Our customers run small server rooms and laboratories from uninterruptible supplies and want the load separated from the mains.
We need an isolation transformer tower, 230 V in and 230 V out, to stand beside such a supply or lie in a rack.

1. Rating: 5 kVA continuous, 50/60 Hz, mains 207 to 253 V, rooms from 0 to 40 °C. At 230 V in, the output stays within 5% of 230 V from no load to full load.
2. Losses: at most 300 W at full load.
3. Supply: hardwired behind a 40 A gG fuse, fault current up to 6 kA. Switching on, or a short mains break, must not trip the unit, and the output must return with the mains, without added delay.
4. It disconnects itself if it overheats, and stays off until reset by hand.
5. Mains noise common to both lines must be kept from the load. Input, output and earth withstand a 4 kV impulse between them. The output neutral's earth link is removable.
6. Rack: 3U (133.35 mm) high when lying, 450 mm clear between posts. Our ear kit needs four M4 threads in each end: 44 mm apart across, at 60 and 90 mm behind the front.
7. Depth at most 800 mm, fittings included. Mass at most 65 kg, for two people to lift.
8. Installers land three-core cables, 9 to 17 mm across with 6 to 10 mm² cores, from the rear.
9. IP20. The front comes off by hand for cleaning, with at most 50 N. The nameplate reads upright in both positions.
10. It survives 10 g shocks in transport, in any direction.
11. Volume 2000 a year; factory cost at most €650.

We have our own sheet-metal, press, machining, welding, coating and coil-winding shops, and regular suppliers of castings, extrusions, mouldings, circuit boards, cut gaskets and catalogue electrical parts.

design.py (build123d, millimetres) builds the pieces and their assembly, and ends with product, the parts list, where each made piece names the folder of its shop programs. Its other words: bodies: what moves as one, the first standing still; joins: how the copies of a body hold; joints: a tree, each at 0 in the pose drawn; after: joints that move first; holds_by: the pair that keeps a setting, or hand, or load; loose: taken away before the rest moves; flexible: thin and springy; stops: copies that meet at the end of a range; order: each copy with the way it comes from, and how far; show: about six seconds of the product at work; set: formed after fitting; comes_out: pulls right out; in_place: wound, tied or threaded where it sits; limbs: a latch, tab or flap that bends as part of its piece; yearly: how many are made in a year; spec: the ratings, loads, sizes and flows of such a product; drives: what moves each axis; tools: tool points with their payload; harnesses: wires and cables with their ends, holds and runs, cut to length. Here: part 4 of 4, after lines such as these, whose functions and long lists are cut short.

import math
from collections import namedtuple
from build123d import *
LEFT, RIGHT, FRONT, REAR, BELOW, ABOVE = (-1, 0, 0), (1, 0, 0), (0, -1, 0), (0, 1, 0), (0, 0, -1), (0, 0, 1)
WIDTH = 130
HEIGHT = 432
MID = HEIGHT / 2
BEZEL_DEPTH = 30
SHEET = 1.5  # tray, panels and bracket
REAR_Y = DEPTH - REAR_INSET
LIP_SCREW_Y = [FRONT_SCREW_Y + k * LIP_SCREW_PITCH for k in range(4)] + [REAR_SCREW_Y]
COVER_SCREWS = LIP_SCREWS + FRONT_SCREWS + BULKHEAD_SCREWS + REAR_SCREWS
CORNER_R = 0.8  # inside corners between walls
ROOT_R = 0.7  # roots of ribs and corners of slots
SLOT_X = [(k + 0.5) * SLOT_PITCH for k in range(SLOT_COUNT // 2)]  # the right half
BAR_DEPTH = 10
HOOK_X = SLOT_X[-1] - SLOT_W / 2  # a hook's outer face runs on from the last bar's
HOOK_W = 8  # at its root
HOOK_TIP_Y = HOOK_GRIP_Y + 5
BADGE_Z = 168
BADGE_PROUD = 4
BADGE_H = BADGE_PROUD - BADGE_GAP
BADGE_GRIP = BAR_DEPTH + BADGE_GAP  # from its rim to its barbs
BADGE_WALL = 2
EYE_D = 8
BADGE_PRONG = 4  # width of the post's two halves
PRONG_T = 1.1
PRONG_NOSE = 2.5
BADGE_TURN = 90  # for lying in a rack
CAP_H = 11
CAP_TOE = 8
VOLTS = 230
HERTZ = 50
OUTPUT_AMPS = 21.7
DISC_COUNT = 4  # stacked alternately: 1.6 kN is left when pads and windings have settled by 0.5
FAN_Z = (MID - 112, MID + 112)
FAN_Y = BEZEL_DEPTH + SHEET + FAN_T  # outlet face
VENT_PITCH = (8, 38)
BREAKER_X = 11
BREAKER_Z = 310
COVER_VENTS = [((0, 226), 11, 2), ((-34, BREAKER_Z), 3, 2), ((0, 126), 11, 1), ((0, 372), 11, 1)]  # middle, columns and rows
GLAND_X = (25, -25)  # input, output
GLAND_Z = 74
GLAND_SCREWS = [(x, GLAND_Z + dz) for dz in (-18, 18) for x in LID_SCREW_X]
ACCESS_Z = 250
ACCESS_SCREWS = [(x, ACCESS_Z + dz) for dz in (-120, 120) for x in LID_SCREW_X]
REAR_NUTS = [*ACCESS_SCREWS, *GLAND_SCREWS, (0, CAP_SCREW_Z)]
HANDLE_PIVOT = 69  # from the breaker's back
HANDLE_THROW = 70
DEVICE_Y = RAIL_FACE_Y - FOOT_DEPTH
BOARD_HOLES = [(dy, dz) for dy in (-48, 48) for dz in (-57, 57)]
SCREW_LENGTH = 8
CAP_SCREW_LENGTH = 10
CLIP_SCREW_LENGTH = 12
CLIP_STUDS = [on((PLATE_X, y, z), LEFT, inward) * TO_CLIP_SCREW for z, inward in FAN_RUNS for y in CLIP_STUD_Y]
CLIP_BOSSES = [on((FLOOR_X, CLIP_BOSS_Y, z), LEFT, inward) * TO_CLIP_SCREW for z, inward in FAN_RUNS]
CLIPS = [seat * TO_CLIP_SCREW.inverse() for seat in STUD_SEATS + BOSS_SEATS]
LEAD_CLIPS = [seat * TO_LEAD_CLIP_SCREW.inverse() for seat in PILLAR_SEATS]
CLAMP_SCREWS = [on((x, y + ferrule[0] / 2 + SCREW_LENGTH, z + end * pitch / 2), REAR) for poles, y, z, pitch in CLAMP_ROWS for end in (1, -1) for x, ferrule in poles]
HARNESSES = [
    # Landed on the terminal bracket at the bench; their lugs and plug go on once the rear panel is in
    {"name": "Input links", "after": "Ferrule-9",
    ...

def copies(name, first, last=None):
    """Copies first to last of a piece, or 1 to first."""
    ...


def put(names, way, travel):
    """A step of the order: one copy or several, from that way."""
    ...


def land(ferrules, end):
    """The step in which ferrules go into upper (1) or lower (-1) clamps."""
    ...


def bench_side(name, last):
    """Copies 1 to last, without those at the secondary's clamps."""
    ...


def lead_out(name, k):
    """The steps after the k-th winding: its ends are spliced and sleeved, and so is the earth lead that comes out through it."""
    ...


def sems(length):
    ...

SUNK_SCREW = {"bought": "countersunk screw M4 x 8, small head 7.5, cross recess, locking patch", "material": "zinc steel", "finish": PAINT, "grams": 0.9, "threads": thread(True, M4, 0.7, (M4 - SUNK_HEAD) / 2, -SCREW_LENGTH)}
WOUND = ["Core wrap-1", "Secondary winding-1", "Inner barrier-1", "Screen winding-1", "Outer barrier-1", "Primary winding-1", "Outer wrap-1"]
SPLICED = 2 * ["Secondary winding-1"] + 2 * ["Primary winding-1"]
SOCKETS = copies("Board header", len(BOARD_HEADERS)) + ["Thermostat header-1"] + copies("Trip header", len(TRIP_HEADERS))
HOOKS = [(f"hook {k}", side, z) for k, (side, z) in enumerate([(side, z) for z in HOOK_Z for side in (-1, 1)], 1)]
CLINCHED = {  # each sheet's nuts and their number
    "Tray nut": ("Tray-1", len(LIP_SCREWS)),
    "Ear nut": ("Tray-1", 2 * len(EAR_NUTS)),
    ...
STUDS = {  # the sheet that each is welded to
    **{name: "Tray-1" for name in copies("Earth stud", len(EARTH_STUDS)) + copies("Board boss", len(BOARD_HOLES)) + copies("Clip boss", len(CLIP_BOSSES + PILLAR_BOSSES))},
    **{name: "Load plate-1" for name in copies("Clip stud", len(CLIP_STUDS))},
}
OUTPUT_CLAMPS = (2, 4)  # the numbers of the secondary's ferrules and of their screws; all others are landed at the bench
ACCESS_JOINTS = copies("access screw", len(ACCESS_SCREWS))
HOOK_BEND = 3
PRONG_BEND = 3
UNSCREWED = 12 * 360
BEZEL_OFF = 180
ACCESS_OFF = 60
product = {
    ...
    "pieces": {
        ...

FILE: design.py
        "Lead clip": {"bought": "heat-stabilised nylon P-clip 10 mm, 10 wide, M4, 125 C", "material": "pa66", "finish": "black plastic", "grams": 0.85, "flexible": True},
        "Drain clip": {"bought": "heat-stabilised nylon P-clip 5 mm, 10 wide, M4, 125 C", "material": "pa66", "finish": "black plastic", "grams": 0.6, "flexible": True},
        "Plain washer": {"bought": "ISO7089 M4"},
        "Blind rivet": {"bought": "steel blind rivet 4 x 8, countersunk, grip 2.5 to 4.5", "material": "mild steel", "finish": "zinc steel", "grams": 0.9, "set": True},
        "Panel screw": SUNK_SCREW,
        "Cover screw": SUNK_SCREW,
        **{name: {"bought": "CLINCH M4"} for name in CLINCHED},
        **{name: sems(SCREW_LENGTH) for name in ("Board screw", "Rail screw", "Bracket screw", "Access screw", "Plate screw")},
        "Clip screw": sems(CLIP_SCREW_LENGTH),
        "Locking screw": sems(CAP_SCREW_LENGTH),
        "Cap washer": {"bought": "large or penny washer ISO7093 M4, 12 x 1, zinc steel", "material": "mild steel", "finish": "zinc steel", "grams": 0.77},
    },
    "bodies": {
        "frame": ["Tray-1"],
        "bezel": ["Bezel-1", "Badge washer-1"],
        "badge": ["Badge-1"],
        "lower rotor": ["Fan rotor-1"],
        "upper rotor": ["Fan rotor-2"],
        "handle": ["Breaker handle-1"],
        "access cover": ["Access cover-1"],
        **{name.lower(): [name] for name in copies("Access screw", len(ACCESS_SCREWS))},
    },
    "joins": [
        ["Load plate-1", "Tray-1", "weld"],  # eight spot welds on each flange
        ["Bulkhead-1", "Tray-1", "weld"],  # spot welds on three flanges; the play that they close at top and bottom is drawn open
        ["Cross bar-1", "Load plate-1", "weld"],  # spot welds at a pitch of 30: two rows on the crown, and one on each brim
        ["Centre bolt-1", "Cross bar-1", "weld"],  # projection weld under the head
        ["Spigot-1", "Load plate-1", "weld"],  # a fillet of 2 along each side, with a jig on the bolt
        *[[name, sheet, "weld"] for name, sheet in STUDS.items()],  # stud welds
        *[[name, sheet, "press"] for kind, (sheet, count) in CLINCHED.items() for name in copies(kind, count)],  # clinched: the sheet flows into a knurl and groove, which are drawn plain
        *[[name, half, "glue"] for name in (*copies("Gap shim", 2), WOUND[0]) for half in copies("Core", 2)],  # the shims are soaked in epoxy, so that the gaps are silent
        *[[name, half, "tie"] for name in copies("Core band", 2) for half in copies("Core", 2)],  # drawn to 1.5 kN, they also earth the second half; their spot-welded laps are not drawn
        *[[outer, inner, "glue"] for inner, outer in zip(WOUND, WOUND[1:])],  # varnish and the tapes' adhesive
        ["Centre plug-1", "Outer wrap-1", "glue"],  # the resin's own bond
        *[["Centre plug-1", name, "overmould"] for name in copies("Lifting insert", 2)],  # potted in
        *[[name, "Primary winding-1", "glue"] for name in ("Fan thermostat-1", "Thermal cutout-1")],  # bedded in the varnish
        *[[name, end, "crimp"] for name, end in zip(copies("Lead splice", 4), SPLICED)],  # on the stripped and tinned wires
        *[[name, end, "glue"] for name, end in zip(copies("Splice sleeve", 4), SPLICED)],  # varnished in between the turns
        ["Lead sleeve-1", "Core wrap-1", "glue"], ["Lead sleeve-2", "Outer barrier-1", "glue"],
        *[[name, "Front panel-1", "stake"] for name in copies("Blind rivet", 4)],  # set from outside by their mandrels
        *[[name, "Load plate-1", "snap"] for name in copies("Push rivet", 4)],
        *[[name, "Rail-1" if k < 3 else "Rail-2", "clamp"] for k, name in enumerate(copies("End stop", 5))],
        *[[name, "Auxiliary board-1", "solder"] for name in copies("Power terminal", 4) + SOCKETS],
        ["Cover liner-1", "Cover-1", "glue"],  # self-adhesive
        *[["Neutral bridge-1", name, "press"] for name in ("Neutral terminal-2", "Earth terminal-2")],  # sprung pins, which pull out for a floating output
    ],

    "joints": [
        {"name": "lower fan", "type": "hinge", "on": "frame", "moves": "lower rotor", "at": [0, FAN_Y, FAN_Z[0]], "axis": FRONT},
        {"name": "upper fan", "type": "hinge", "on": "frame", "moves": "upper rotor", "at": [0, FAN_Y, FAN_Z[1]], "axis": FRONT},
        {"name": "breaker", "type": "hinge", "on": "frame", "moves": "handle", "at": [BREAKER_X, DEVICE_Y + HANDLE_PIVOT, BREAKER_Z], "axis": LEFT, "range": [0, HANDLE_THROW],
         "holds_by": ["Breaker case-1", "Breaker handle-1"]},
        {"name": "bezel", "type": "slide", "on": "frame", "moves": "bezel", "at": [0, BEZEL_DEPTH, MID], "axis": FRONT, "range": [0, BEZEL_OFF], "comes_out": True,
         "after": {name: HOOK_BEND for name, _, _ in HOOKS}, "holds_by": ["Bezel-1", "Front panel-1"]},  # the pull itself cams the hooks aside
        {"name": "badge", "type": "hinge", "on": "bezel", "moves": "badge", "at": [0, 0, BADGE_Z], "axis": REAR, "range": [0, BADGE_TURN], "holds_by": ["Badge washer-1", "Badge-1"]},
        *[{"name": name, "type": "screw", "on": "frame", "moves": name, "at": [x, REAR_Y, z], "axis": REAR, "pitch": 0.7, "range": [0, UNSCREWED], "comes_out": True}
          for name, (x, z) in zip(ACCESS_JOINTS, ACCESS_SCREWS)],
        {"name": "access cover", "type": "slide", "on": "frame", "moves": "access cover", "at": [0, REAR_Y, ACCESS_Z], "axis": REAR, "range": [0, ACCESS_OFF], "loose": True,
         "after": {name: UNSCREWED for name in ACCESS_JOINTS}},
    ],
    "limbs": [
        *[{"name": name, "of": "Bezel-1", "box": [[side * HOOK_X - 3, BAR_DEPTH + CORNER_R, z - HOOK_W], [side * HOOK_X + 3, HOOK_TIP_Y + 1, z + HOOK_W]],
           "at": [side * (HOOK_X - 1), BAR_DEPTH, z], "axis": [0, 0, side], "range": [0, HOOK_BEND]} for name, side, z in HOOKS],
        *[{"name": f"prong {k}", "of": "Badge-1", "at": [side * (EYE_D - PRONG_T) / 2, BADGE_WALL - BADGE_PROUD + ROOT_R, BADGE_Z], "axis": [0, 0, side], "range": [0, PRONG_BEND],
           "box": [[side * 3 - 2, -BADGE_PRONG / 2 - 0.5, -BADGE_GRIP - PRONG_NOSE - 0.5], [side * 3 + 2, BADGE_PRONG / 2 + 0.5, BADGE_H - BADGE_WALL - ROOT_R - 0.1]]} for k, side in ((1, -1), (2, 1))],
    ],
    "stops": [
        *[{"joint": "breaker", "at": at, "between": ["Breaker handle-1", "Breaker case-1"]} for at in (0, HANDLE_THROW)],
        *[{"joint": "badge", "at": at, "between": ["Badge-1", "Bezel-1"]} for at in (0, BADGE_TURN)],
        {"joint": "bezel", "at": 0, "between": ["Bezel-1", "Front panel-1"]},
    ],
    "drives": [  # 2.9 W hub motors at 2800 rpm, taken as 40% efficient; anticlockwise from the front, they blow toward the ring
        {"joint": name, "by": [f"Fan frame-{k}", f"Fan rotor-{k}"], "rated": 0.004, "peak": 0.008, "speed": 16800, "brake": False} for k, name in enumerate(("lower fan", "upper fan"), 1)
    ],
    # Supply: 230 V, 22.7 A (30 A at most), from a 40 A gG fuse or a high-magnetic breaker, hardwired through the +x gland to the input terminals; the installer's cables are left out.
    # Input terminals, two-pole 30 A breaker, the board's through terminals, primary: stranded 6 mm2, with ferrules on the rails, M5 lugs at the board (J1 to J4) and splices at the winding. Only the breaker switches the load.
    # Output: 230 V, 21.7 A, in stranded 6 mm2 from the secondary's splices to ferrules in the output terminals and the -x gland; the bridge ties its neutral to earth. At 1:1 the breaker guards it too.
    # Earth: the supply's and the output's each on a stud of its own, in 6 mm2; the screen's and the core's on a third, in 2.5 mm2. Panels and covers are earthed through the bare seats of their screws.
    # Thermal trip: 230 V, under 0.1 A, from behind the breaker through a 2 A fuse of its own and the 120 C cut-out (J8, AWG20) to the trip coil (J9, 1 mm2), which so switches itself off with both poles.
    # Fans: 24 V from the board's 0.9 A module, on a second fuse. Each (0.12 A, twice that as it starts) has a two-pole plug (J5, J7, AWG24), switched by the 60 C thermostat on a three-pole one (J6, AWG22).
    "harnesses": HARNESSES,
    "order": [
        {"put": ["Tray-1"]},
        *[{"put": copies("Tray nut", k + 1, k + len(LIP_SCREW_Y)), "path": [[5, 0, 0], [0, 0, rise], [-40, 0, 0]]} for k, rise in ((0, 30), (len(LIP_SCREW_Y), -30))],
        *[{"put": copies("Ear nut", k, k + 3), "path": [[0, 0, rise], [-120, 0, 0]]} for k, rise in ((1, 30), (5, -30))],
        {"group": "load plate", "steps": [{"put": ["Cross bar-1"]}, put("Centre bolt-1", RIGHT, 130), put("Load plate-1", LEFT, 130), put("Spigot-1", LEFT, 130)]},
        put("@load plate", FRONT, 400),
        {"group": "bulkhead", "steps": [{"put": ["Bulkhead-1"]}, put(copies("Bulkhead nut", 3), RIGHT, 10)]},
        put("@bulkhead", REAR, 230),
        put(list(STUDS), LEFT, 140),  # the weldment is then powder coated, with threads and earth seats masked
        {"group": "toroid", "steps": [
            {"put": ["Core-1"]},
            put(copies("Gap shim", 2), ABOVE, 20),
            put("Core-2", ABOVE, 20),
            {"put": copies("Core band", 2), "in_place": "tied"},
            *[{"put": [name], "in_place": "wound"} for name in WOUND[:2]],
            *lead_out("secondary", 1),
            *[{"put": [name], "in_place": "wound"} for name in WOUND[2:-1]],
            *lead_out("primary", 2),
            put(["Fan thermostat-1", "Thermal cutout-1"], LEFT, 20),
            {"put": WOUND[-1:], "in_place": "wound"},
            put(copies("Lifting insert", 2), LEFT, 50),  # they hang from the potting jig
            {"put": ["Centre plug-1"], "in_place": "poured"},
        ]},
        *[put(name, LEFT, 140) for name in ("Base pad-1", "@toroid", "Top pad-1", "Clamp dish-1", "Insulating bush-1", "Centre washer-1", *copies("Disc spring", DISC_COUNT), "Centre washer-2", "Centre nut-1")],
        {"put": ["Air baffle-1"], "path": [[-3, 15, 0], [0, 45, 0], [0, 0, 20], [-140, 0, 0]]},
        {"put": ["Air baffle-2"], "path": [[-3, 15, 0], [0, 45, 0], [0, 0, -20], [-140, 0, 0]]},
        put(copies("Push rivet", 4), LEFT, 130),
        put(copies("Large grommet", 4), REAR, 230),
        put(copies("Small grommet", 2), REAR, 230),
        {"group": "board", "steps": [{"put": ["Auxiliary board-1"]}, put(copies("Power terminal", 4) + SOCKETS, LEFT, 20)]},
        put("@board", LEFT, 140),
        put(copies("Board screw", len(BOARD_HOLES)), LEFT, 140),
        {"group": "front", "steps": [
            {"put": ["Front panel-1"]},
            put(copies("Front nut", 2), RIGHT, 10),
            *[put([f"Fan frame-{k}", f"Fan rotor-{k}", f"Fan leads-{k}"], REAR, 40) for k in (1, 2)],
            put(copies("Finger guard", 2), FRONT, 20),
            *[{"put": copies("Fan nut", 8)[k::2], "path": [[0, 0, rise], [0, 40, 0]]} for k, rise in enumerate((-20, 20))],
            put(copies("Fan screw", 8), FRONT, 30),
        ]},
        put("@front", FRONT, 60),
        put(copies("Blind rivet", 2), BELOW, 20),
        put(copies("Blind rivet", 3, 4), ABOVE, 20),
        *[put(copies(name, len(places)), LEFT, 140)  # round the fans' leads
          for name, places in (("Clip washer", CLIP_STUDS), ("Cable clip", CLIPS), ("Clip nut", CLIP_STUDS), ("Plain washer", CLIP_BOSSES), ("Clip screw", CLIP_BOSSES))],
        {"group": "bracket", "steps": [
            {"put": ["Terminal bracket-1"]},
            put(copies("Bracket nut", 8), FRONT, 10),
            put([*copies("Large grommet", 5, 7), "Small grommet-3"], REAR, 60),
            put(copies("Rail", 2), REAR, 60),
            put(copies("Rail screw", 4), REAR, 60),
            *[put(name, RIGHT, 110) for name in ("End stop-1", "Earth terminal-1", "Neutral terminal-1", "Line terminal-1", "End stop-3")],
            *[put(name, LEFT, 110) for name in ("Earth terminal-2", "Neutral terminal-2", "Line terminal-2", "End stop-2")],
            put("Neutral bridge-1", REAR, 30),
            *[put(names, RIGHT, 110) for names in ("End stop-4", ["Breaker case-1", "Breaker handle-1"], "End stop-5")],
            land([*bench_side("Ferrule", 8), "Coil ferrule-1"], 1),
            land([*copies("Ferrule", 9, 10), "Coil ferrule-2"], -1),
            put(bench_side("Clamp screw", len(CLAMP_SCREWS)), REAR, 50),  # run down onto the ferrules
        ]},
        {"group": "rear", "steps": [
            {"put": ["Rear panel-1"]},
            put(copies("Rear nut", 2), RIGHT, 10),
            put(copies("Rear nut", 3, 4), ABOVE, 10),
            put(copies("Rear nut", 5, 6), BELOW, 10),
            put(copies("Rear nut", 7, 6 + len(REAR_NUTS)), FRONT, 20),
            put("@bracket", FRONT, 60),
            put(copies("Bracket screw", 4), REAR, 20),
        ]},
        put("@rear", REAR, 90),
        put(copies("Panel screw", 2), BELOW, 20),
        put(copies("Panel screw", 3, 4), ABOVE, 20),
        *[put(names, LEFT, 140) for names in (copies("Seat washer", 3), copies("Earth washer", 3), [*copies("Earth lug", 2), "Drain lug-1"], "Drain lug-2",
                                              copies("Earth washer", 4, 6), copies("Spring washer", 3), copies("Earth nut", 3))],
        put(copies("Clip pillar", len(LEAD_CLIPS)), LEFT, 140),
        *[put(copies(name, 4), LEFT, 140) for name in ("Power lug", "Terminal washer", "Terminal screw")],
        land([f"Ferrule-{k}" for k in OUTPUT_CLAMPS], 1),
        put([f"Clamp screw-{k}" for k in OUTPUT_CLAMPS], REAR, 50),
        *[put(names, LEFT, 140) for names in (copies("Lead clip", 2), "Drain clip-1", copies("Plain washer", 3, 4), copies("Clip screw", 3, 4))],  # round the ring's leads, once these are landed
        {"group": "cover", "steps": [{"put": ["Cover-1"]}, put("Cover liner-1", RIGHT, 10)]},
        put("@cover", LEFT, 20),
        put(copies("Cover screw", len(COVER_SCREWS)), LEFT, 20),
        {"group": "glands", "steps": [{"put": ["Gland plate-1"]}, put(copies("Gland body", 2), REAR, 30), put(copies("Gland locknut", 2), FRONT, 30)]},
        put("@glands", REAR, 50),
        put(copies("Plate screw", len(GLAND_SCREWS)), REAR, 20),
        put("Access cover-1", REAR, 50),
        put(copies("Access screw", len(ACCESS_SCREWS)), REAR, 20),
        {"put": ["Tower cap-1"], "path": [[0, CAP_TOE, 0], [0, 0, 30]]},
        put("Cap washer-1", REAR, 20),
        put("Locking screw-1", REAR, 20),
        {"group": "bezel", "steps": [{"put": ["Bezel-1"]}, put("Badge washer-1", FRONT, 20), put("Badge-1", FRONT, 20)]},
        put("@bezel", FRONT, 40),
    ],
    "show": [
        {"move": {"breaker": HANDLE_THROW, **{name: HOOK_BEND for name, _, _ in HOOKS}, **{name: UNSCREWED for name in ACCESS_JOINTS}}, "seconds": 0.5},
        {"move": {"bezel": BEZEL_OFF, "access cover": ACCESS_OFF}, "seconds": 1},
        {"move": {"badge": BADGE_TURN, "access cover": 0}, "seconds": 0.7},
        {"move": {"badge": 0, **{name: 0 for name in ACCESS_JOINTS}}, "seconds": 0.5},
        {"move": {"breaker": 0}, "seconds": 0.3},
        {"move": {"lower fan": 1800, "upper fan": 1800}, "seconds": 2.2, "steady": True},
        {"move": {"bezel": 0, "lower fan": 2520, "upper fan": 2520}, "seconds": 1},
        {"move": {name: 0 for name, _, _ in HOOKS}, "seconds": 0.2},
    ],
    "spec": {
        "size": [WIDTH, None, HEIGHT + CAP_H],
        "grams": 56800,
        "volts": VOLTS, "amps": OUTPUT_AMPS, "watts": 5000, "hz": HERTZ, "ka": 6, "bil_kv": 4, "watts_lost": 220, "cooling": "AF", "ip": "IP20",
        "flows": [{"of": "air", "in": [SLOT_X[0], BAR_DEPTH / 2, FAN_Z[0]], "out": [0, REAR_Y, COVER_VENTS[0][0][1] + VENT_PITCH[1] / 2]}],  # grille, fans, ring, bulkhead, bracket, vents
        "swap": {"pull": FRONT, "grip": "Tray-1", "release": "access cover", "live": False, "tools": True},  # unwired at the terminals, then drawn out forward
        "mates": [
            ["Rail-1", "DIN rail"], ["Rail-2", "DIN rail"], ["Breaker case-1", "DIN foot"], ["Line terminal-1", "DIN foot"],
            *[["Gland plate-1", "gland hole M25", [x, REAR_Y + SHEET, GLAND_Z], REAR] for x in GLAND_X],
            ["Gland body-1", "gland M25"], ["Earth stud-1", "stud M6"], ["Earth lug-1", "lug M6"],
        ],
    },
}
